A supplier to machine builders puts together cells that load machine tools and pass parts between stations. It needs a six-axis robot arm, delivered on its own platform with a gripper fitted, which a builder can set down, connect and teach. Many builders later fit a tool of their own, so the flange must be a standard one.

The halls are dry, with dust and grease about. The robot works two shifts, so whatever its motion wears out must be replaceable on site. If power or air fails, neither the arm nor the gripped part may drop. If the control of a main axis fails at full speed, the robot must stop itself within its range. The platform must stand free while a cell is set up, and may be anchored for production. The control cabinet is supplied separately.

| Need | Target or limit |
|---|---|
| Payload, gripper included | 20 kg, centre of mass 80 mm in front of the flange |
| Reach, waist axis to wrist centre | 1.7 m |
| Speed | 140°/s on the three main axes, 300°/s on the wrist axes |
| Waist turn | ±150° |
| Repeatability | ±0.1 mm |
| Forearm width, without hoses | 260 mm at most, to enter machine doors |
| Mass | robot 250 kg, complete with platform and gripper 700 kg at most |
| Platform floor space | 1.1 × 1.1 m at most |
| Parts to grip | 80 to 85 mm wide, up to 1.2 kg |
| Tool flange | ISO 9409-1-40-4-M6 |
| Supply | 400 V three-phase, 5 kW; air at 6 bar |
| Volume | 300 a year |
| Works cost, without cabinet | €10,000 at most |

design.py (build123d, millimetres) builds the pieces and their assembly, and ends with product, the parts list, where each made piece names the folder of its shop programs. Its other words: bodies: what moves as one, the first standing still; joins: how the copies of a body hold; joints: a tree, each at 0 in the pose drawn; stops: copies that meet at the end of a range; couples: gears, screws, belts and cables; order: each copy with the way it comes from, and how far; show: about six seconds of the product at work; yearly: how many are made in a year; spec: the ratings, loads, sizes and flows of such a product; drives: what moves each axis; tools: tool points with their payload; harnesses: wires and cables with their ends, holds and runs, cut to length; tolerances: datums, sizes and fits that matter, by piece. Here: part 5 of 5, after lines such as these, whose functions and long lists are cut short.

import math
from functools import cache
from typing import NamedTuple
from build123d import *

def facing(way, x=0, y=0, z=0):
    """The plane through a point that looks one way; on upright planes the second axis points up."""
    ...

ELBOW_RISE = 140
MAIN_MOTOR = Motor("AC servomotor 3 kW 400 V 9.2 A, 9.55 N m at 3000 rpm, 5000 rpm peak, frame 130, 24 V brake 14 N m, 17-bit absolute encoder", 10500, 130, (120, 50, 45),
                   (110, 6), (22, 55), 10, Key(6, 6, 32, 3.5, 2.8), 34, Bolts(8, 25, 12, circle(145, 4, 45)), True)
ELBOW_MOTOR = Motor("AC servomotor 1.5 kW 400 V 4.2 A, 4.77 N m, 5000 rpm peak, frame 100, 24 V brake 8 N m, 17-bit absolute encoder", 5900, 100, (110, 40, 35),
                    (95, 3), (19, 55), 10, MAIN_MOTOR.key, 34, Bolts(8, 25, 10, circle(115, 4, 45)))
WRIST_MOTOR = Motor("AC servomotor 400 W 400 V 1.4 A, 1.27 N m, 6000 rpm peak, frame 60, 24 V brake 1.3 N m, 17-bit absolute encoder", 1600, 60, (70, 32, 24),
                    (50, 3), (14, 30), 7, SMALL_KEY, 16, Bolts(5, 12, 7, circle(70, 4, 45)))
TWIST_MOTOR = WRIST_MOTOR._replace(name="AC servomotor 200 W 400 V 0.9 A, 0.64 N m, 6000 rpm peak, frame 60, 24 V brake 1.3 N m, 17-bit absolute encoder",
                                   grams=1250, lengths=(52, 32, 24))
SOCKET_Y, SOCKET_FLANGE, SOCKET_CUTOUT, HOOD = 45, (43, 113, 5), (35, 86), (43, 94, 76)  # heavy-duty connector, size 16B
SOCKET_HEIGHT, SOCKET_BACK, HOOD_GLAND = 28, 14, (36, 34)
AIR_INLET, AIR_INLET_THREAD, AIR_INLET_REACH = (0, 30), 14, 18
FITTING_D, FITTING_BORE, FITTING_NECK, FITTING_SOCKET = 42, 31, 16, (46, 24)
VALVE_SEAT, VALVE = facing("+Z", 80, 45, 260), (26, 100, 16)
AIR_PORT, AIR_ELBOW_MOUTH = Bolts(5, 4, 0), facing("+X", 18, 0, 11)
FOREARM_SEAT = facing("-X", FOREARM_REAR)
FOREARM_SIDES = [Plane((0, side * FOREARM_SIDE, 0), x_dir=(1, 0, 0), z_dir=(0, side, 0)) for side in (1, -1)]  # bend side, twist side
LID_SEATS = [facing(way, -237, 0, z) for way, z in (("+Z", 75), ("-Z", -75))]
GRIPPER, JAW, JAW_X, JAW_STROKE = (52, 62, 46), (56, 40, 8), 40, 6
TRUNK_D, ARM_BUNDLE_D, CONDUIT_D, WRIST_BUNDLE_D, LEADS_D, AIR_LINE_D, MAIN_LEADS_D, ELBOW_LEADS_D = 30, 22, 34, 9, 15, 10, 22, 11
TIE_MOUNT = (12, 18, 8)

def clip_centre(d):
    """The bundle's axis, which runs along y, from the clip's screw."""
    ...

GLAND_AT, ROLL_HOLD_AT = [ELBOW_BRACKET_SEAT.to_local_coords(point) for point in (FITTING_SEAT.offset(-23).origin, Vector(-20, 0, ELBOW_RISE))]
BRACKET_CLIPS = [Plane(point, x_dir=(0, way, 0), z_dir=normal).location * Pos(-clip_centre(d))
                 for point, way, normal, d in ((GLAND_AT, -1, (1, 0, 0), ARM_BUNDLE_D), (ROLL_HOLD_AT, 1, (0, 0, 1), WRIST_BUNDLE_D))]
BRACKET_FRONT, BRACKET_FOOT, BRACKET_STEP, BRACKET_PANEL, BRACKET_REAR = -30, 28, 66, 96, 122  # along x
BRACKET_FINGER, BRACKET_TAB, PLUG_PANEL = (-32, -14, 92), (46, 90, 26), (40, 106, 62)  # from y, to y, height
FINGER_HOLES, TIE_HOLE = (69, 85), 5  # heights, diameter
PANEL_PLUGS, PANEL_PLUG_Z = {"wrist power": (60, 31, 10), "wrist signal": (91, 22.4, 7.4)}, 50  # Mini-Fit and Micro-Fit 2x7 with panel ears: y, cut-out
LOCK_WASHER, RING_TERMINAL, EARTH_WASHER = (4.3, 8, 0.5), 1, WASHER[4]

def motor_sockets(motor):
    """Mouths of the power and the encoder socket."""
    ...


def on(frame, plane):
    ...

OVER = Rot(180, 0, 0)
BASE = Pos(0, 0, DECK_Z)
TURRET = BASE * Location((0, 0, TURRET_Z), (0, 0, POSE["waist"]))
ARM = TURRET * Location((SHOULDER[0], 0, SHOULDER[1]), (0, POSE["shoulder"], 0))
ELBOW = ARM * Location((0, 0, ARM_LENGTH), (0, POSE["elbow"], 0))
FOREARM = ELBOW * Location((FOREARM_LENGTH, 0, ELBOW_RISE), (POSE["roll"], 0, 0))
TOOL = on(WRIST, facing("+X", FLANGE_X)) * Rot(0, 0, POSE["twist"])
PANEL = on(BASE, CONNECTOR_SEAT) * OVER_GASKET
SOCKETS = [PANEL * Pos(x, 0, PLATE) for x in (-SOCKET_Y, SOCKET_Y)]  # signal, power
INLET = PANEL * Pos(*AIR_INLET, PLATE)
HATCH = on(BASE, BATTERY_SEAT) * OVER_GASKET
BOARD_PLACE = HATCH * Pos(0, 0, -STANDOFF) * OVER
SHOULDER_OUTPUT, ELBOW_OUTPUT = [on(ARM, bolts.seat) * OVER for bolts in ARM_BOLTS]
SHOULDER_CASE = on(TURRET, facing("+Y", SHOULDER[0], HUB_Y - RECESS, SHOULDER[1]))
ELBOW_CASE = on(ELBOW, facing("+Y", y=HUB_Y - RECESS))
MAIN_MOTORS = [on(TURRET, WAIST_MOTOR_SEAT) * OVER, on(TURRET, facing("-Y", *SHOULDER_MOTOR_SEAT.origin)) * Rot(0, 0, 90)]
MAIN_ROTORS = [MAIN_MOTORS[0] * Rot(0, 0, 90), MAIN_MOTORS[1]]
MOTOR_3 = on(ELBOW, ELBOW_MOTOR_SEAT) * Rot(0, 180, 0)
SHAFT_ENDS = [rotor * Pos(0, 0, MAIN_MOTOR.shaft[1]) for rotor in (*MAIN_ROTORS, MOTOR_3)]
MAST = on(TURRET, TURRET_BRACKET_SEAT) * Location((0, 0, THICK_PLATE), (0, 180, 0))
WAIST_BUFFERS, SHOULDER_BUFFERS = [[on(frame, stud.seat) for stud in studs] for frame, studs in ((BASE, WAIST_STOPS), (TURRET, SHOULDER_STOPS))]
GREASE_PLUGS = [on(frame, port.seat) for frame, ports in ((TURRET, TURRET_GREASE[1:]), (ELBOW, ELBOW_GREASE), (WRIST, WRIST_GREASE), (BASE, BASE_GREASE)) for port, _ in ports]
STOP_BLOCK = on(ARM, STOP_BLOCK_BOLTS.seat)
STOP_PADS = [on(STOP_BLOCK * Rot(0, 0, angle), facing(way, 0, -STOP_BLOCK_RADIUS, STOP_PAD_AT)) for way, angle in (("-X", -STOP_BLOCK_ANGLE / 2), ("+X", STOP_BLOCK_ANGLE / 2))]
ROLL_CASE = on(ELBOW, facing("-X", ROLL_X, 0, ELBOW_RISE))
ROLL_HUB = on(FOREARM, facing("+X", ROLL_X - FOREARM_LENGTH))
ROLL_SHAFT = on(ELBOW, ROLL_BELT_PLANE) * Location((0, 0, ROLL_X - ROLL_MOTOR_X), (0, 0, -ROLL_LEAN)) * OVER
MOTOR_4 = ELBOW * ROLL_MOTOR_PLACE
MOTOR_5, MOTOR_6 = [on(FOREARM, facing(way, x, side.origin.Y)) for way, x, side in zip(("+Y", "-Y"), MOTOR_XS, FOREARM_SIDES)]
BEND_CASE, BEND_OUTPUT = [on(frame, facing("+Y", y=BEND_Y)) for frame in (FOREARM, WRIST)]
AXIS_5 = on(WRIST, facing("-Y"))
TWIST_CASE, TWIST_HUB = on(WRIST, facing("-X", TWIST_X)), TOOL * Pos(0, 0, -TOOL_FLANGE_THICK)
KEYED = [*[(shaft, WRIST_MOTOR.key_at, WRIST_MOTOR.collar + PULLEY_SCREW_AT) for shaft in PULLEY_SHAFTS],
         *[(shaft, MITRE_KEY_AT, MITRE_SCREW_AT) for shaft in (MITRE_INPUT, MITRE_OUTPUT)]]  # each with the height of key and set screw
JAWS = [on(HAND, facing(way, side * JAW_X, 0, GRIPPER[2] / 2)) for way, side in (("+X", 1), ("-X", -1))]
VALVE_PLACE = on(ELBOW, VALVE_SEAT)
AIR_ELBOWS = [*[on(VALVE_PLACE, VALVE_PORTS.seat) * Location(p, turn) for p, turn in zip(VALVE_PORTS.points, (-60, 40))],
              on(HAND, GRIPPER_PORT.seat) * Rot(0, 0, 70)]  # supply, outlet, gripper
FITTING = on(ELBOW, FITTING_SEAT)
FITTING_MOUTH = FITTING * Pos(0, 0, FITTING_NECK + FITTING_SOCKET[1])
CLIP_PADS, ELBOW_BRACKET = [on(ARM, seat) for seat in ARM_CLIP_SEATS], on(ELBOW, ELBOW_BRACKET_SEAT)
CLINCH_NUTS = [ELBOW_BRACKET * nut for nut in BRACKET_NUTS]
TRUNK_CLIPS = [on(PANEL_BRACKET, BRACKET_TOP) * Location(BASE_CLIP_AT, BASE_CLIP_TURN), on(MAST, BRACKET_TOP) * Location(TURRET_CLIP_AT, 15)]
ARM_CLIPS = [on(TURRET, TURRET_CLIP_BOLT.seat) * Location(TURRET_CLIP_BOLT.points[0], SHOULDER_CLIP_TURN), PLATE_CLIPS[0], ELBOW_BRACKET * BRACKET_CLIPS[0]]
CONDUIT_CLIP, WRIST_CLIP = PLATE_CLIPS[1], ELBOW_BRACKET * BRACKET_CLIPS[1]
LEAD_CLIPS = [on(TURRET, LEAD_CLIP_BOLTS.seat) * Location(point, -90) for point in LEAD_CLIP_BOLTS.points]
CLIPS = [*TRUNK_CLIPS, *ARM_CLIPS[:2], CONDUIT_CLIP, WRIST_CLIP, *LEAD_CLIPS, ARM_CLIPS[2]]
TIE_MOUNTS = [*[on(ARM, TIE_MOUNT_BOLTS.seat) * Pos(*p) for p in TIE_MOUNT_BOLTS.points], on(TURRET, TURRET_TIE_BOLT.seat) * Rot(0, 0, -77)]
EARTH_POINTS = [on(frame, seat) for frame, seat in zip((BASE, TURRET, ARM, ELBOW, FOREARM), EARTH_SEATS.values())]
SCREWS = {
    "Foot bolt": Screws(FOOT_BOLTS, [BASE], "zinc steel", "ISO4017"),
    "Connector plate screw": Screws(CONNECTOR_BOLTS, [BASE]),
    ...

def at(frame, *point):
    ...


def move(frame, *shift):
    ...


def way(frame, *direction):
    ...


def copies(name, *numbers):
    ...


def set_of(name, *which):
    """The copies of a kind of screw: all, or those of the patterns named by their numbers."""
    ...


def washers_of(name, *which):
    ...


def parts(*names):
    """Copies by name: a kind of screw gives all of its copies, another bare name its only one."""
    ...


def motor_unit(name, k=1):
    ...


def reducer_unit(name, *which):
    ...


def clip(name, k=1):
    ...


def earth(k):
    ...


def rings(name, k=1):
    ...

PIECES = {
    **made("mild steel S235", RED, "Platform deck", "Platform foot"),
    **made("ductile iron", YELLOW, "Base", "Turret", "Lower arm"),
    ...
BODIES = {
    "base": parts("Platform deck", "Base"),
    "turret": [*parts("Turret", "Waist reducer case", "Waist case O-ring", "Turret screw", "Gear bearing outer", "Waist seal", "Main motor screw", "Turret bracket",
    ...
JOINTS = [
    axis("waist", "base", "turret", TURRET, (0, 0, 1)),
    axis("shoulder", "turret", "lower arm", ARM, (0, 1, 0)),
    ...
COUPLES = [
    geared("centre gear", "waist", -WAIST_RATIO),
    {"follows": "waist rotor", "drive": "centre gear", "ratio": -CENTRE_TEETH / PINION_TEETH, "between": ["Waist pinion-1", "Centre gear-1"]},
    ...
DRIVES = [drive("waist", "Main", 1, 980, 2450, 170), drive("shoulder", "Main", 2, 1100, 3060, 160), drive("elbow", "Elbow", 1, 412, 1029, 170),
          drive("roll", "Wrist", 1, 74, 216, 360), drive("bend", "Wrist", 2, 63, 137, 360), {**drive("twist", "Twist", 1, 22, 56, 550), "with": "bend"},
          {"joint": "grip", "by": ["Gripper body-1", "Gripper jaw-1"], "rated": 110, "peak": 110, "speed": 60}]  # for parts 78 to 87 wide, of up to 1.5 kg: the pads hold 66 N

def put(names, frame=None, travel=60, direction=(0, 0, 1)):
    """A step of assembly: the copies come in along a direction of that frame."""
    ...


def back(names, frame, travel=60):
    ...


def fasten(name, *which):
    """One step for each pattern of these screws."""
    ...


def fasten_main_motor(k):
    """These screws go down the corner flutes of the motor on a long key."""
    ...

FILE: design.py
def fasten_beside_neck(name):
    """These washers and screws come in from the side, between the neck's flanges, and are tightened with an angled torque wrench."""
    bolts, (frame,) = SCREWS[name][:2]
    seat = on(frame, bolts.seat)
    return [{"put": [copy], "path": [move(seat, 0, 0, bolts.length + 8), move(seat, *point, 0)]} for copy, point in zip(washers_of(name) + set_of(name), 2 * bolts.points)]


def group(name, *steps):
    return {"group": name, "steps": list(steps)}


def keyed(k, wheel, end=1):
    """A key into its shaft, the wheel over it, and the set screw."""
    shaft = KEYED[k - 1][0]
    return [put(f"Small key-{k}", shaft, 8, (1, 0, 0)), put(wheel, shaft, 40, (0, 0, end)), put(f"Set screw-{k}", shaft, 12, (1, 0, 0))]


def wrist_drive(name, k, motor, frame):
    return group(name, put(motor), put(f"Motor plate-{k}", frame), *fasten("Wrist motor screw", k), *keyed(k, f"Pulley-{k}"))


def tensioned(k):
    """A motor plate is clamped over its slots, with a washer under each screw."""
    return [put(washers_of("Motor plate screw", k), SCREWS["Motor plate screw"].frames[k - 1]), *fasten("Motor plate screw", k)]


def earthed(k, travel=40):
    return [put(copy, EARTH_POINTS[k - 1], travel) for copy in earth(k)]


def clamped(k, names):
    return [put(names, CLIPS[k - 1], 30), *fasten("Clip screw", k)]


def plugged(*which):
    return [put(f"Grease plug-{k}", GREASE_PLUGS[k - 1], 20) for k in which]


def sealed(name, frame, *which):
    return group(f"{name.lower()} reducer", put(reducer_unit(name, *which)), put(f"{name} case O-ring", frame), back(f"{name} hub O-ring", frame))


# The input sleeve of reducer 1 is supplied apart. It stands on an anvil to take the centre gear and the bearing, and is then lowered into the reducer.
# The input gears of reducers 2 and 3 are screwed to their motors on the bench, and come and go with them
# Each belt is endless: it is hooked into the motor's flanged pulley and slid onto the plain one, and the motor plate is then drawn tight.
# The harnesses are threaded from the base out. Both clips of the lower arm are closed on their plate in the open, below the lower window;
# the plate slides up the arm with the harness until its pin seats, and is screwed from outside. The other clips are closed after it; each earth screw faces an opening.
# Flanges of gear cases that have no O-ring get liquid sealant. The roll belt is changed over the two plugs under the rear cover.
ORDER = [
    group("platform", put("Platform deck"), back(copies("Platform foot", 1, 2, 3, 4), BASE)),
    put("@platform"), put(copies("Base dowel", 1, 2), BASE), put("Base", BASE), put(copies("Foot washer", 1, 2, 3, 4), BASE), *fasten("Foot bolt"),
    *[put(f"Waist buffer-{k}", place, 15) for k, place in enumerate(WAIST_BUFFERS, 1)], put("Stop lever", BASE, 120), put("Stop pin", PANEL, 110), *plugged(6),
    put("Sleeve O-ring", BASE), put("Waist sleeve", BASE), *fasten("Waist sleeve screw"),
    sealed("Waist", BASE, "case", "output"), put("@waist reducer", BASE, 170), *fasten("Waist carrier screw"),
    group("centre gear", put("Waist reducer input"), put("Centre gear", BASE), *fasten("Centre gear screw"), put(rings("Gear"), BASE)), put("@centre gear", BASE, 90),
    group("turret", put("Turret"), back("Waist seal", TURRET, 100), back("Shoulder seal", MAIN_MOTORS[1]), put("Grease nipple-1", TURRET, 20), *plugged(1, 2),
          *[put(f"Shoulder buffer-{k}", place, 20) for k, place in enumerate(SHOULDER_BUFFERS, 1)]),
    put("@turret", BASE, 160), *fasten("Turret screw"),
    group("motor 1", put(motor_unit("Main", 1)), put("Main motor O-ring-1", MAIN_MOTORS[0], 70), put("Main key-1", MAIN_ROTORS[0], 10, (1, 0, 0)),
          put("Waist pinion", MAIN_MOTORS[0]), put("Pinion washer", MAIN_MOTORS[0]), *fasten("Shaft end screw", 1)),
    back("@motor 1", MAIN_MOTORS[0], 100), *fasten_main_motor(1),

    sealed("Shoulder", SHOULDER_CASE), back("@shoulder reducer", SHOULDER_CASE, 100), *fasten("Shoulder case screw"),
    group("motor 2", put(motor_unit("Main", 2)), put("Main motor O-ring-2", MAIN_MOTORS[1], 70), put("Main key-2", MAIN_ROTORS[1], 10, (1, 0, 0))),
    back("@motor 2", MAIN_MOTORS[1], 100), *fasten_main_motor(2), put("Seal washer-1", SHAFT_ENDS[1]), *fasten("Shaft end screw", 2),
    group("stop", put("Stop block"), put("Stop pad-1", STOP_PADS[0]), put("Stop pad-2", STOP_PADS[1])),
    back("Lower arm", SHOULDER_OUTPUT, 100), *fasten("Shoulder hub screw"), back(copies("Grease nipple", 2, 3), SHOULDER_OUTPUT),
    put("@stop", STOP_BLOCK), *fasten("Stop block screw"),
    *[put(f"Tie mount-{k}", place, 20) for k, place in enumerate(TIE_MOUNTS, 1)], *fasten("Tie mount screw"),

    sealed("Elbow", ELBOW_CASE), wrist_drive("motor 4", 1, motor_unit("Wrist", 1), MOTOR_4),
    group("motor 3", put(motor_unit("Elbow")), put("Main key-3", MOTOR_3, 10, (1, 0, 0))),
    group("roll reducer", put(reducer_unit("Roll")), put("Roll pulley", ROLL_SHAFT), *fasten("Roll pulley screw")),
    group("seal ring", put("Seal ring"), put("Roll seal", ROLL_HUB)), group("roll flange", put("Roll flange"), put("Neck dowel-1", ROLL_HUB, 20)),
    group("elbow bracket", put("Elbow bracket"), *[put(f"Clinch nut-{k}", place, 10) for k, place in enumerate(CLINCH_NUTS, 1)]),
    group("elbow", put("Elbow housing"), back("Elbow seal", MOTOR_3, 230), back("Elbow motor O-ring", MOTOR_3, 230), *plugged(3),
          back("@elbow reducer", ELBOW_CASE, 100), *fasten("Elbow case screw"),
          back("@motor 3", MOTOR_3, 270), *fasten("Elbow motor screw"), put("Seal washer-2", SHAFT_ENDS[2]), *fasten("Shaft end screw", 3),
          put("@roll reducer", ROLL_HUB, 100), put("@seal ring", ROLL_HUB), *fasten("Roll case screw"),
          back("@motor 4", MOTOR_4, 190), {"put": ["Roll belt-1"], "in_place": "threaded"}, *tensioned(1),
          put("@roll flange", ROLL_HUB), *fasten("Roll output screw"), put("Roll sleeve", ROLL_HUB, 160), *fasten("Roll sleeve screw"),
          put("Conduit gland", FITTING), *fasten("Conduit gland screw"),
          put("Roll pointer", FITTING, 20), *fasten("Pointer screw"), put(copies("Pointer dowel", 1, 2), FITTING, 20),
          {"put": ["@elbow bracket"], "path": [move(ELBOW, 0, 18, 22), move(ELBOW, -140, 0, 0)]}, *fasten("Elbow wall screw"),
          put("Valve", VALVE_PLACE), *fasten("Valve screw"), put(copies("Air elbow", 1, 2), VALVE_PLACE)),
    put("@elbow", ELBOW_CASE, 100), *fasten("Elbow hub screw"), put("Neck", ROLL_HUB), *fasten_beside_neck("Neck screw"),

    wrist_drive("motor 5", 2, motor_unit("Wrist", 2), MOTOR_5), wrist_drive("motor 6", 3, motor_unit("Twist"), MOTOR_6),
    group("bend reducer", put(reducer_unit("Bend")), back("Bend hub O-ring", BEND_CASE), back("Bend dowel", BEND_CASE, 20)),
    group("twist reducer", put(reducer_unit("Twist")), put("Twist case O-ring", TWIST_CASE, 90), put("Mitre shim-2", TWIST_CASE), *keyed(7, "Right mitre gear", -1)),
    group("mitre shaft", put("Mitre shaft"), put(rings("Shaft", 1), AXIS_5, 90), back("Mitre shim-1", AXIS_5), *keyed(6, "Left mitre gear", -1)),
    group("trunnion", put("Trunnion"), put(rings("Cheek"), AXIS_5), back("Trunnion O-ring", AXIS_5, 20), back("@mitre shaft", AXIS_5, 90),
          put(rings("Shaft", 2), AXIS_5), put("Circlip", AXIS_5)),

    group("forearm", put("Forearm"), back("Neck dowel-2", ROLL_HUB, 20), put("Tie bracket", on(FOREARM, FOREARM_SEAT)), *fasten("Tie bracket screw"),
          put("Wrist body", FOREARM, 150, (1, 0, 0)), put("@bend reducer", BEND_CASE), *fasten("Cheek screw", 1),
          put(washers_of("Bend output screw"), AXIS_5, 150), put("Bend output screw", AXIS_5, 150),
          put("@twist reducer", TOOL, 100), *fasten("Twist case screw"),
          {"put": ["@trunnion"], "path": [move(AXIS_5, 0, 0, 8), move(AXIS_5, 0, 0, 82)], "lead": -230, "at": at(AXIS_5)},  # the spiral teeth wind into mesh
          *fasten("Trunnion screw"),
          put("Bearing cap", AXIS_5), *fasten("Cheek screw", 2), *keyed(4, "Plain pulley-1"), *keyed(5, "Plain pulley-2"),
          put("@motor 5", MOTOR_5, 150), {"put": ["Bend belt-1"], "in_place": "threaded"}, *tensioned(2),
          put("@motor 6", MOTOR_6, 150), {"put": ["Twist belt-1"], "in_place": "threaded"}, *tensioned(3),
          put("Tool flange", TOOL), *fasten("Tool flange screw"), *plugged(4, 5)),
    put("@forearm", ROLL_HUB), *fasten_beside_neck("Forearm screw"),

    back("Turret bracket", MAST), *fasten("Turret bracket screw"), put("Connector gasket", PANEL),
    *earthed(1), *earthed(2), *earthed(3, 100), *earthed(4, 160), *earthed(5),
    group("panel", put("Connector plate"), back("Base bracket", PANEL), *fasten("Base bracket screw"), put("Air inlet", PANEL), back("Inlet nut", PANEL),
          *[put(parts(f"Socket-{k}", f"Hood-{k}", f"Hood gland-{k}"), PANEL) for k in (1, 2)], *fasten("Socket screw"), *clamped(1, clip("Trunk", 1))),
    put("@panel", PANEL, 130), *fasten("Connector plate screw"),
    group("arm clips", put("Clip plate"), put("Clip plate pin", CLIP_PADS[0], 20), *clamped(4, clip("Arm", 2)), *clamped(5, clip("Conduit"))),
    {"put": ["@arm clips"], "path": [move(ARM, 0, 2, 0), move(ARM, 0, 0, -480)]}, *fasten("Arm pad screw"),
    put("Waist grommet", BASE, 20), *clamped(2, clip("Trunk", 2)), *clamped(3, clip("Arm", 1)), *clamped(7, clip("Lead", 1)), *clamped(8, clip("Lead", 2)),
    {"put": clip("Arm", 3), "path": [move(ELBOW, -25, 0, 0), move(ELBOW, 0, 8, 0), move(ELBOW, 0, 27, -60), move(ELBOW, -140, 0, 0)]}, *fasten("Clip screw", 9),
    *clamped(6, clip("Wrist")),

    group("battery", put("Battery cover"), back(copies("Standoff", 1, 2, 3, 4), HATCH), *fasten("Standoff screw"), put("Battery board", BOARD_PLACE), *fasten("Board screw")),
    put("Battery gasket", HATCH), put("@battery", HATCH), *fasten("Battery cover screw"), put("Top plate", VALVE_PLACE), *fasten("Top plate screw"),
    put("Side gasket", ELBOW_CASE), put("Side cover", ELBOW_CASE), *fasten("Side cover screw"),
    put("Rear gasket", ROLL_CASE), put("Rear cover", ROLL_CASE, 90), *fasten("Rear cover screw"),
    *[put(f"{name}-{k}", on(FOREARM, seat)) for name, seats in (("Lid gasket", LID_SEATS), ("Forearm lid", LID_SEATS), ("Cover gasket", FOREARM_SIDES), ("Belt cover", FOREARM_SIDES))
      for k, seat in enumerate(seats, 1)], *fasten("Lid screw"), *fasten("Belt cover screw"),

    group("adapter", put("Gripper adapter"), back("Tool dowel", TOOL), put(parts("Gripper dowel", "Gripper diamond pin"), TOOL)), put("@adapter", TOOL), *fasten("Adapter screw"),
    put(parts("Gripper body", "Gripper pinion", "Gripper jaw-1", "Gripper jaw-2"), TOOL), *fasten("Gripper screw"), put(parts("Silencer", "Air elbow-3"), AIR_ELBOWS[2], 20),
    *[put(f"Finger plate-{k}", jaw) for k, jaw in enumerate(JAWS, 1)], *fasten("Jaw screw"),
    *[group(f"finger {k}", put(f"Finger-{k}"), back(f"Finger pad-{k}", jaw, 20)) for k, jaw in enumerate(JAWS, 1)],
    *[put(f"@finger {k}", jaw) for k, jaw in enumerate(JAWS, 1)], *fasten("Finger screw"),
]

JOINS = [
    *[[foot, "Platform deck-1", "weld"] for foot in copies("Platform foot", 1, 2, 3, 4)],  # MAG fillet welds
    *[[rubber, "Stop block-1", "glue"] for rubber in copies("Stop pad", 1, 2)],
    *[[f"Finger pad-{k}", f"Finger-{k}", "glue"] for k in (1, 2)],
    *[[*parts(one, other), "press"] for one, other in (
        ("Base dowel-1", "Platform deck"), ("Base dowel-2", "Platform deck"), ("Stop pin", "Base"), ("Neck dowel-1", "Roll flange"), ("Neck dowel-2", "Forearm"),
        ("Tool dowel", "Gripper adapter"), ("Gripper dowel", "Gripper adapter"), ("Gripper diamond pin", "Gripper adapter"), ("Waist grommet", "Turret"),
        ("Pointer dowel-1", "Elbow housing"), ("Pointer dowel-2", "Elbow housing"), ("Clip plate pin", "Clip plate"),
        *[(nut, "Elbow bracket") for nut in copies("Clinch nut", 1, 2, 3, 4)],
        ("Gear bearing inner", "Waist reducer input"), ("Cheek bearing inner", "Trunnion"), ("Shaft bearing inner-1", "Mitre shaft"), ("Shaft bearing inner-2", "Mitre shaft"),
        ("Waist seal", "Turret"), ("Shoulder seal", "Turret"), ("Elbow seal", "Elbow housing"), ("Roll seal", "Seal ring"))],
]


# ================================================================ wiring and air
#   Power socket, from the servo channels: 400 V, three phases and earth to each motor. Axes 1 and 2: 9.2 A (28 A peak) on 2.5 mm2,
#     axis 3: 4.2 A (13 A) on 1 mm2, axes 4 to 6: 1.4, 1.4 and 0.9 A (4.2 A) on 0.5 mm2.
#     Each motor has a sheathed, screened robot cable for 600 V, with its brake pair inside. At motors 1 and 2 the jacket goes into the gland of an angled M23 plug;
#     the other four jackets end inside the elbow housing, behind their clip. The screens are clamped to the shells of the power socket and the M23 plugs.
#   Power socket, from the brake outputs: 24 V, 0.9 A to brakes 1 and 2, 0.7 A to brake 3, 0.3 A to brakes 4 to 6.
#   Signal socket, from the encoder inputs: 5 V, 0.1 A and one RS-485 pair to each encoder, in a cable of three twisted pairs whose screen is landed at each plug.
#   Battery board in the base: 3.6 V, 0.1 mA to each encoder's turn counter, looped in at the signal socket.
#   Signal socket, from an output of the I/O board: 24 V, 0.04 A to the gripper's valve. Air inlet: 6 bar.
#   The cabinet has the mains breaker and a fuse for each 24 V output; each channel limits its current, and each cell has its own fuse and diode.
#   Base, turret, lower arm, elbow housing and forearm each have an earth wire and screw of their own, on a washer that bites to bare metal.
#   The stop buttons, guard and enabling switch open the cabinet's two-channel circuit: it cuts the drives and the 24 V, and the brakes close.
#   Without 24 V or air the gripper is vented, and its spring keeps hold of the part.
MOTORS = [("Main", 1, MAIN_MOTOR, MAIN_MOTORS[0], 2.5, 9.2, 0.9), ("Main", 2, MAIN_MOTOR, MAIN_MOTORS[1], 2.5, 9.2, 0.9),
          ("Elbow", 1, ELBOW_MOTOR, MOTOR_3, 1, 4.2, 0.7), ("Wrist", 1, WRIST_MOTOR, MOTOR_4, 0.5, 1.4, 0.3),
          ("Wrist", 2, WRIST_MOTOR, MOTOR_5, 0.5, 1.4, 0.3), ("Twist", 1, TWIST_MOTOR, MOTOR_6, 0.5, 0.9, 0.3)]  # with mm2, amps, and the brake's amps
EARTHS = [("base earth", 2.5, way(BASE, 0, 1, 0)), ("turret earth", 1.5, way(TURRET, 1, 0, -0.2)), ("arm earth", 1, way(ARM, 0, 0, 1)),
          ("elbow earth", 1, way(ELBOW, 0, 0, -1)), ("forearm earth", 0.5, way(FOREARM, 1, 0, 0))]  # with mm2, and the way the wire leaves
MOTOR_CABLE_D = {2.5: 11, 1: 8, 0.5: 6.7}  # by mm2
PLUG_EXITS = {"motor 1": way(TURRET, 0, 0, -1), "motor 2": way(TURRET, 0.8, -1, 0),
              **{f"{end} {n}": way(FOREARM, -1, 0, 0) for end in ("motor", "encoder") for n in (5, 6)}, "encoder 4": way(MOTOR_4, -1, 0, 1)}
ENCODER_CORES = (("5V", "red"), ("0V", "black"), ("SD+", "blue"), ("SD-", "violet"), ("BAT", "brown"), ("BAT_0V", "white"), ("SCREEN", "screen"))


def plug(copy, kind, mouth, **more):
    return {"on": copy, "by": kind, "at": at(mouth), "out": way(mouth), "row": way(mouth, 0, 1, 0), **more}


def clipped(copy, frame, d, closed):
    return {"by": copy, "at": at(frame, *clip_centre(d)), "along": way(frame, 0, 1, 0), "after": closed}


def breakout(frame, point, along):
    return {"at": at(frame, *point), "along": way(frame, *along)}


def tied(k, d=AIR_LINE_D, rise=0):
    return {"tie": f"Tie mount-{k}", **breakout(TIE_MOUNTS[k - 1], (0, 0, TIE_MOUNT[2] + d / 2), (0, 1, rise))}


def led(frame, *points):
    return [at(frame, *point) for point in points]


def motor_plugs(*axes):
    plugs = {}
    for n in axes:
        name, k, motor, frame = MOTORS[n - 1][:4]
        kinds = ("M23 6", "M17 8") if motor.angled else ("Mini-Fit 2x3", "Micro-Fit 2x4")
        for end, part, kind, mouth in zip((f"motor {n}", f"encoder {n}"), ("brake", "encoder"), kinds, motor_sockets(motor)):
            plugs[end] = plug(f"{name} motor {part}-{k}", kind, on(frame, mouth))
            if end in PLUG_EXITS:
                plugs[end].update(exit=PLUG_EXITS[end], row=list(Vector(plugs[end]["out"]).cross(Vector(PLUG_EXITS[end]))))
    return plugs


def earth_rings(*links):
    return {EARTHS[k - 1][0]: {"on": f"Earth screw-{k}", "by": "ring M4", "at": at(EARTH_POINTS[k - 1], 0, 0, LOCK_WASHER[2]), "out": EARTHS[k - 1][2],
                               "row": way(EARTH_POINTS[k - 1]), "after": f"Earth screw-{k}"} for k in links}


def wrist_plugs(side, other):
    """One half of each of the two pairs that snap into the elbow bracket's panel, where the wrist's harness parts from the arm's."""
    return {name: {"on": "Elbow bracket-1", "by": kind, "at": at(ELBOW_BRACKET, BRACKET_PANEL, y, PANEL_PLUG_Z), "out": way(ELBOW_BRACKET, side, 0, 0),
                   "row": way(ELBOW), "mates": f"{other}.{name}"} for (name, (y, _, _)), kind in zip(PANEL_PLUGS.items(), ("Mini-Fit 2x7", "Micro-Fit 2x7"))}


def motor_cores(n):
    """Phases, earth and brake of one motor, on six pins in a row of each plug: net, mm2, colour, amps."""
    mm2, amps, brake_amps = MOTORS[n - 1][4:]
    return [(f"M{n}_U", mm2, "brown", amps), (f"M{n}_V", mm2, "black", amps), ("PE", mm2, "green-yellow", 0), (f"M{n}_BRAKE+", 0.25, "red", brake_amps),
            (f"M{n}_BRAKE-", 0.25, "blue", brake_amps), (f"M{n}_W", mm2, "grey", amps)]


def motor_wires(n, start, first, end, first_there=1, kind="flex 600 V"):
    return [[net, f"{start}.{first + k}", f"{end}.{first_there + k}", f"{size} mm2 {kind} {colour}", load] for k, (net, size, colour, load) in enumerate(motor_cores(n))]


def motor_cable(n, end, first_there=1):
    mm2 = MOTORS[n - 1][4]
    return {"kind": f"4x{mm2}+2x0.25 screened robot cable 600 V", "d": MOTOR_CABLE_D[mm2], "from": "power", "to": end,
            "cores": [[net, str(6 * n - 5 + k), str(first_there + k), f"{colour} {size} mm2", load] for k, (net, size, colour, load) in enumerate(motor_cores(n))]}


def earth_wire(k, start, end=None):
    name, mm2, _ = EARTHS[k - 1]
    return ["PE", start, end or f"{name}.1", f"{mm2} mm2 flex green-yellow"]


def encoder_cable(n, start, pins, end, first_there=1, **other):
    return {"kind": "3x2x0.14 screened robot cable", "from": start, "to": end, **other,
            "cores": [[net if net in ("BAT_0V", "SCREEN") else f"E{n}_{net}", str(pin), str(first_there + k), colour, 0.1] for k, (pin, (net, colour)) in enumerate(zip(pins, ENCODER_CORES))]}


def signal_pins(n):
    """Six in a row for an encoder's cores; the screens share 39 to 41."""
    return [*range(6 * n - 5, 6 * n + 1), 39 + (n - 1) // 2]


HEAVY_DUTY = "heavy-duty 41"  # 41 is the earth contact, which closes first
FINE_CABLE, FINE_WIRE = {"kind": "3x2x0.08 screened robot cable", "d": 4}, "PTFE flex 600 V"  # through axis 4
AIR_HOSE = {"kind": "white PU hose 6x4", "d": 6}
# Axis 1 winds and twists a coil of the trunk that lies round it in the base. Axis 4 twists the wrist's harness along its own line.
ARM_HARNESS = {
    "name": "Arm", "after": "Connector gasket-1",
    "ends": {**{name: plug(f"Socket-{k}", HEAVY_DUTY, SOCKETS[k - 1] * Pos(0, 0, -SOCKET_BACK) * OVER, drawn=f"Socket-{k}", keyed="coding pins")
                for k, name in enumerate(("signal", "power"), 1)},
             **earth_rings(1, 2, 3, 4), **motor_plugs(1, 2, 3, 4), **wrist_plugs(-1, "Wrist"),
             "jackets": {"by": "strip", "body": "elbow housing", **breakout(ELBOW_BRACKET, GLAND_AT + (0, 0, 10), (0, 0, 1))},
             "battery": {"board": "Battery board-1", "ref": "J1"},
             "air in": plug("Air inlet-1", "fitting", INLET * Pos(0, 0, -AIR_INLET_REACH) * OVER),
             "valve air": plug("Air elbow-1", "fitting", on(AIR_ELBOWS[0], AIR_ELBOW_MOUTH)),
             "valve": plug("Valve-1", "M8 3", on(VALVE_PLACE, facing("-Y", 0, -VALVE[1] / 2, VALVE[2] / 2)))},
    "holds": {"base": clipped("Trunk clip liner-1", TRUNK_CLIPS[0], TRUNK_D, "@panel"),
              "turret": clipped("Trunk clip liner-2", TRUNK_CLIPS[1], TRUNK_D, "Clip screw-2"),
              "shelf rear": clipped("Lead clip liner-1", LEAD_CLIPS[0], LEADS_D, "Clip screw-7"),
              "shelf front": clipped("Lead clip liner-2", LEAD_CLIPS[1], LEADS_D, "Clip screw-8"),
              "shoulder": clipped("Arm clip liner-1", ARM_CLIPS[0], ARM_BUNDLE_D, "Clip screw-3"),
              "arm foot": clipped("Arm clip liner-2", ARM_CLIPS[1], ARM_BUNDLE_D, "@arm clips"),
              "arm head": clipped("Conduit clip liner-1", CONDUIT_CLIP, CONDUIT_D, "@arm clips"),
              "elbow": {"by": "Conduit gland-1", **breakout(FITTING_MOUTH, (0, 0, -6), (0, 0, -1))},
              "housing": clipped("Arm clip liner-3", ARM_CLIPS[2], ARM_BUNDLE_D, "Clip screw-9"),
              "finger": {"tie": "Elbow bracket-1",
                         **breakout(ELBOW_BRACKET, (BRACKET_CLIPS[0].position.X + ELBOW_LEADS_D / 2, sum(BRACKET_FINGER[:2]) / 2, sum(FINGER_HOLES) / 2), (0, -1, 0.5))},
              "line foot": tied(1), "line head": tied(2), "turret top": tied(3, MAIN_LEADS_D, 0.2),
              "line top": {"tie": "Conduit gland-1", **breakout(FITTING_MOUTH, ((FITTING_SOCKET[0] + AIR_LINE_D) / 2, 0, -FITTING_SOCKET[1] / 2), (0, 1, -1))}},
    "runs": [["signal", 160, "base"], ["power", 120, "base"], ["air in", 134, "base"], ["power", 230, *led(BASE, (-150, -45, 50), (-150, 10, 25)), "base earth"],
             {"via": ["signal", 260, *led(BASE, (-120, 70, 110), (-60, 105, 120)), "battery"], "cover": "braid"},
             {"via": ["base", 1020, *led(BASE, (-40, -78, 75), (30, -100, 50), (100, -45, 35), (90, 45, 35), (25, 80, 50), (-25, 50, 100), (-12, 10, 160), (0, 0, 220), (0, 0, 380),
                                         (-30, 5, 460)), "turret"], "cover": "sleeve"},
             ["turret", 170, *led(TURRET, (-160, 12, 248)), "encoder 1"],
             ["turret", 226, *led(TURRET, (-178, 8, 158)), "turret top", 71.5, "shelf rear", 109, "shelf front"],
             ["turret top", 160, *led(TURRET, (-65, 32, 145)), "motor 1"],
             ["shelf front", 163, *led(TURRET, (112, 85, 135)), "motor 2"], ["shelf front", 220, *led(TURRET, (92, 65, 98), (100, 165, 100)), "encoder 2"],
             {"via": ["turret", 375, *led(TURRET, (-190, -55, 165), (-180, -125, 80), (-110, -160, 45)), "shoulder"], "cover": "sleeve"},
             ["shoulder", 130, *led(TURRET, (-15, -152, 78), (4, -148, 35)), "turret earth"],
             {"via": ["shoulder", 490, *led(TURRET, (90, -170, 145)), *led(ARM, (-10, -170, 60)), "arm foot", 334, "arm head"], "cover": "sleeve"},
             ["arm foot", 178, *led(ARM, (18, -163, 230), (26, -148, 205)), "arm earth"],
             {"via": ["arm head", 720, *led(ELBOW, (65, -190, -125), (45, -255, -48), (35, -315, 15), (30, -335, 85), (42, -320, 150), (65, -255, 200)), "elbow"],
              "cover": "conduit 26"},
             ["elbow", 57, "housing", 10, "jackets"], ["jackets", 100, *led(ELBOW, (112, 2, 198)), "elbow earth"],
             {"via": ["jackets", 140, "finger", 140, *led(ELBOW, (90, 100, 60)), "motor 3"], "cover": "braid"},
             ["finger", 180, *led(ELBOW, (100, 125, 58)), "encoder 3"],
             ["jackets", 70, "motor 4"], ["jackets", 81, "encoder 4"], ["jackets", 95, "wrist power"], ["jackets", 97, "wrist signal"],
             {"via": ["shoulder", 490, *led(TURRET, (80, -215, 140)), *led(ARM, (15, -224, 60)), "line foot", 332, "line head", 540,
                      *led(ELBOW, (60, -230, -30), (55, -190, 110)), "line top"], "cover": "twisted"},
             ["line top", 150, *led(ELBOW, (108, -52, 270)), "valve air"], ["line top", 130, *led(ELBOW, (108, -62, 245), (98, -78, 272)), "valve"]],
    "wires": [*motor_wires(3, "jackets", 1, "motor 3"), *motor_wires(4, "jackets", 7, "motor 4"),
              *motor_wires(5, "jackets", 13, "wrist power"), *motor_wires(6, "jackets", 19, "wrist power", 8),
              *[earth_wire(k, f"power.{42 - k}") for k in (1, 2, 3, 4)], earth_wire(5, "power.37", "wrist power.7"),
              *[[f"E{n}_BAT", f"battery.{2 * n - 1}", f"signal.{6 * n - 1}", "AWG26 brown"] for n in range(1, 7)],
              *[["BAT_0V", f"battery.{2 * n}", f"signal.{6 * n}", "AWG26 white"] for n in range(1, 7)]],
    "cables": [*[motor_cable(n, f"motor {n}") for n in (1, 2)], *[motor_cable(n, "jackets", 6 * n - 17) for n in (3, 4, 5, 6)],
               *[encoder_cable(n, "signal", signal_pins(n), f"encoder {n}") for n in (1, 2, 3, 4)],
               encoder_cable(5, "signal", signal_pins(5), "wrist signal"), encoder_cable(6, "signal", signal_pins(6), "wrist signal", 8),
               {"kind": "2x0.25 robot cable", "from": "signal", "to": "valve", "cores": [["VALVE+", "37", "1", "brown", 0.04], ["VALVE-", "38", "3", "blue", 0.04]]},
               {**AIR_HOSE, "from": "air in", "to": "valve air"}]}

WRIST_HARNESS = {
    "name": "Wrist", "after": "Connector gasket-1",
    "ends": {**wrist_plugs(1, "Arm"), **motor_plugs(5, 6), **earth_rings(5)},
    "holds": {"roll": clipped("Wrist clip liner-1", WRIST_CLIP, WRIST_BUNDLE_D, "Clip screw-6"),
              "forearm": {"tie": "Tie bracket-1", **breakout(FOREARM, (-308, 0, 17), (1, 0, 0))}},
    "runs": [{"via": ["wrist power", 85, *led(ELBOW, (-45, 6, 165)), "roll"], "cover": "braid"}, ["wrist signal", 130, *led(ELBOW, (-54, 8, 180)), "roll"],
             {"via": ["roll", 484, *led(ELBOW, (147, 0, ELBOW_RISE), (300, 0, ELBOW_RISE)), "forearm"], "cover": "braid"},
             ["forearm", 160, *led(FOREARM, (-265, 2, 42)), "motor 5"], ["forearm", 170, *led(FOREARM, (-265, -25, 40)), "encoder 5"],
             ["forearm", 70, "motor 6"], ["forearm", 71, "encoder 6"], ["forearm", 120, *led(FOREARM, (-270, 10, 45), (-245, 25, 55)), "forearm earth"]],
    "wires": [*motor_wires(5, "wrist power", 1, "motor 5", kind=FINE_WIRE), *motor_wires(6, "wrist power", 8, "motor 6", kind=FINE_WIRE), earth_wire(5, "wrist power.7")],
    "cables": [encoder_cable(5, "wrist signal", range(1, 8), "encoder 5", **FINE_CABLE), encoder_cable(6, "wrist signal", range(8, 15), "encoder 6", **FINE_CABLE)]}

TOOL_HOSE = {
    "name": "Tool hose",
    "ends": {"valve": plug("Air elbow-2", "fitting", on(AIR_ELBOWS[1], AIR_ELBOW_MOUTH)), "gripper": plug("Air elbow-3", "fitting", on(AIR_ELBOWS[2], AIR_ELBOW_MOUTH))},
    "runs": [["valve", 1250, *led(ELBOW, (155, 150, 275), (190, 210, 170), (160, 235, 20), (200, 235, -120), (330, 195, -190), (510, 110, -205), (640, 45, -165)),
              "gripper"]],  # 200 of this is extra slack, so that the wrist has its whole range
    "cables": [{**AIR_HOSE, "from": "valve", "to": "gripper"}]}


def cabinet_cable(name, k, kind, d, amps):
    """From its hood over the platform's edge to the floor, where it goes on to the cabinet."""
    mouth = SOCKETS[k - 1] * Pos(0, 0, SOCKET_HEIGHT + HOOD[2] + HOOD_GLAND[1])
    return {"name": name,
            "ends": {"hood": plug(f"Socket-{k}", HEAVY_DUTY, mouth, drawn=f"Hood gland-{k}", keyed="coding pins"),
                     "cabinet": {"by": "open", "at": [-780, mouth.position.Y, d / 2 + 1], "out": [1, 0, 0]}},
            "runs": [["hood", 520, "cabinet"]],
            "cables": [{"kind": kind, "d": d, "from": "hood", "to": "cabinet", "amps": amps}]}


HARNESSES = [ARM_HARNESS, WRIST_HARNESS, TOOL_HOSE,
             cabinet_cable("Encoder cable", 1, "13x2x0.25 screened cable", 14, 0.1), cabinet_cable("Motor cable", 2, "41x1.5 screened cable", 24, 9.2)]

product = {
    "name": "Six-axis handling robot, 20 kg, 1.7 m",
    "yearly": 300,
    "pieces": PIECES,
    "bodies": BODIES,
    "joins": JOINS,
    "tolerances": {"together": [["Elbow housing", "Roll pointer"]]},
    "joints": JOINTS,
    "stops": [{"joint": "grip", "at": end, "between": ["Gripper jaw-1", "Gripper body-1"]} for end in (0, JAW_STROKE)],
    "couples": COUPLES,
    "drives": DRIVES,
    "tools": [{"on": "Tool flange-1", "at": at(TOOL), "payload_kg": 20}],
    "harnesses": HARNESSES,
    "order": ORDER,
    "show": [{"move": {"waist": -50, "shoulder": 38, "elbow": -8, "bend": -30, "twist": 50}, "seconds": 1.4},
             {"move": {"grip": JAW_STROKE}, "seconds": 0.4},
             {"move": {"shoulder": 5, "elbow": -15, "bend": 10}, "seconds": 0.9},
             {"move": {"waist": 70, "shoulder": 28, "elbow": -25, "roll": 90, "bend": -45, "twist": -90}, "seconds": 1.7},
             {"move": {"grip": 0}, "seconds": 0.4},
             {"move": {"waist": 0, "shoulder": 0, "elbow": 0, "roll": 0, "bend": 0, "twist": 0}, "seconds": 1.4}],
    "spec": {"grams": 220000 + 408000 + 1000, "volts": 400, "watts": 5000,  # the arm, with the platform and the gripper as drawn
             "flows": [{"of": "air", "bar": 6, "in": at(start), "out": at(end), "bore": 2} for start, end in ((INLET, AIR_ELBOWS[0]), AIR_ELBOWS[1:])]},  # to the valve, and from it
}
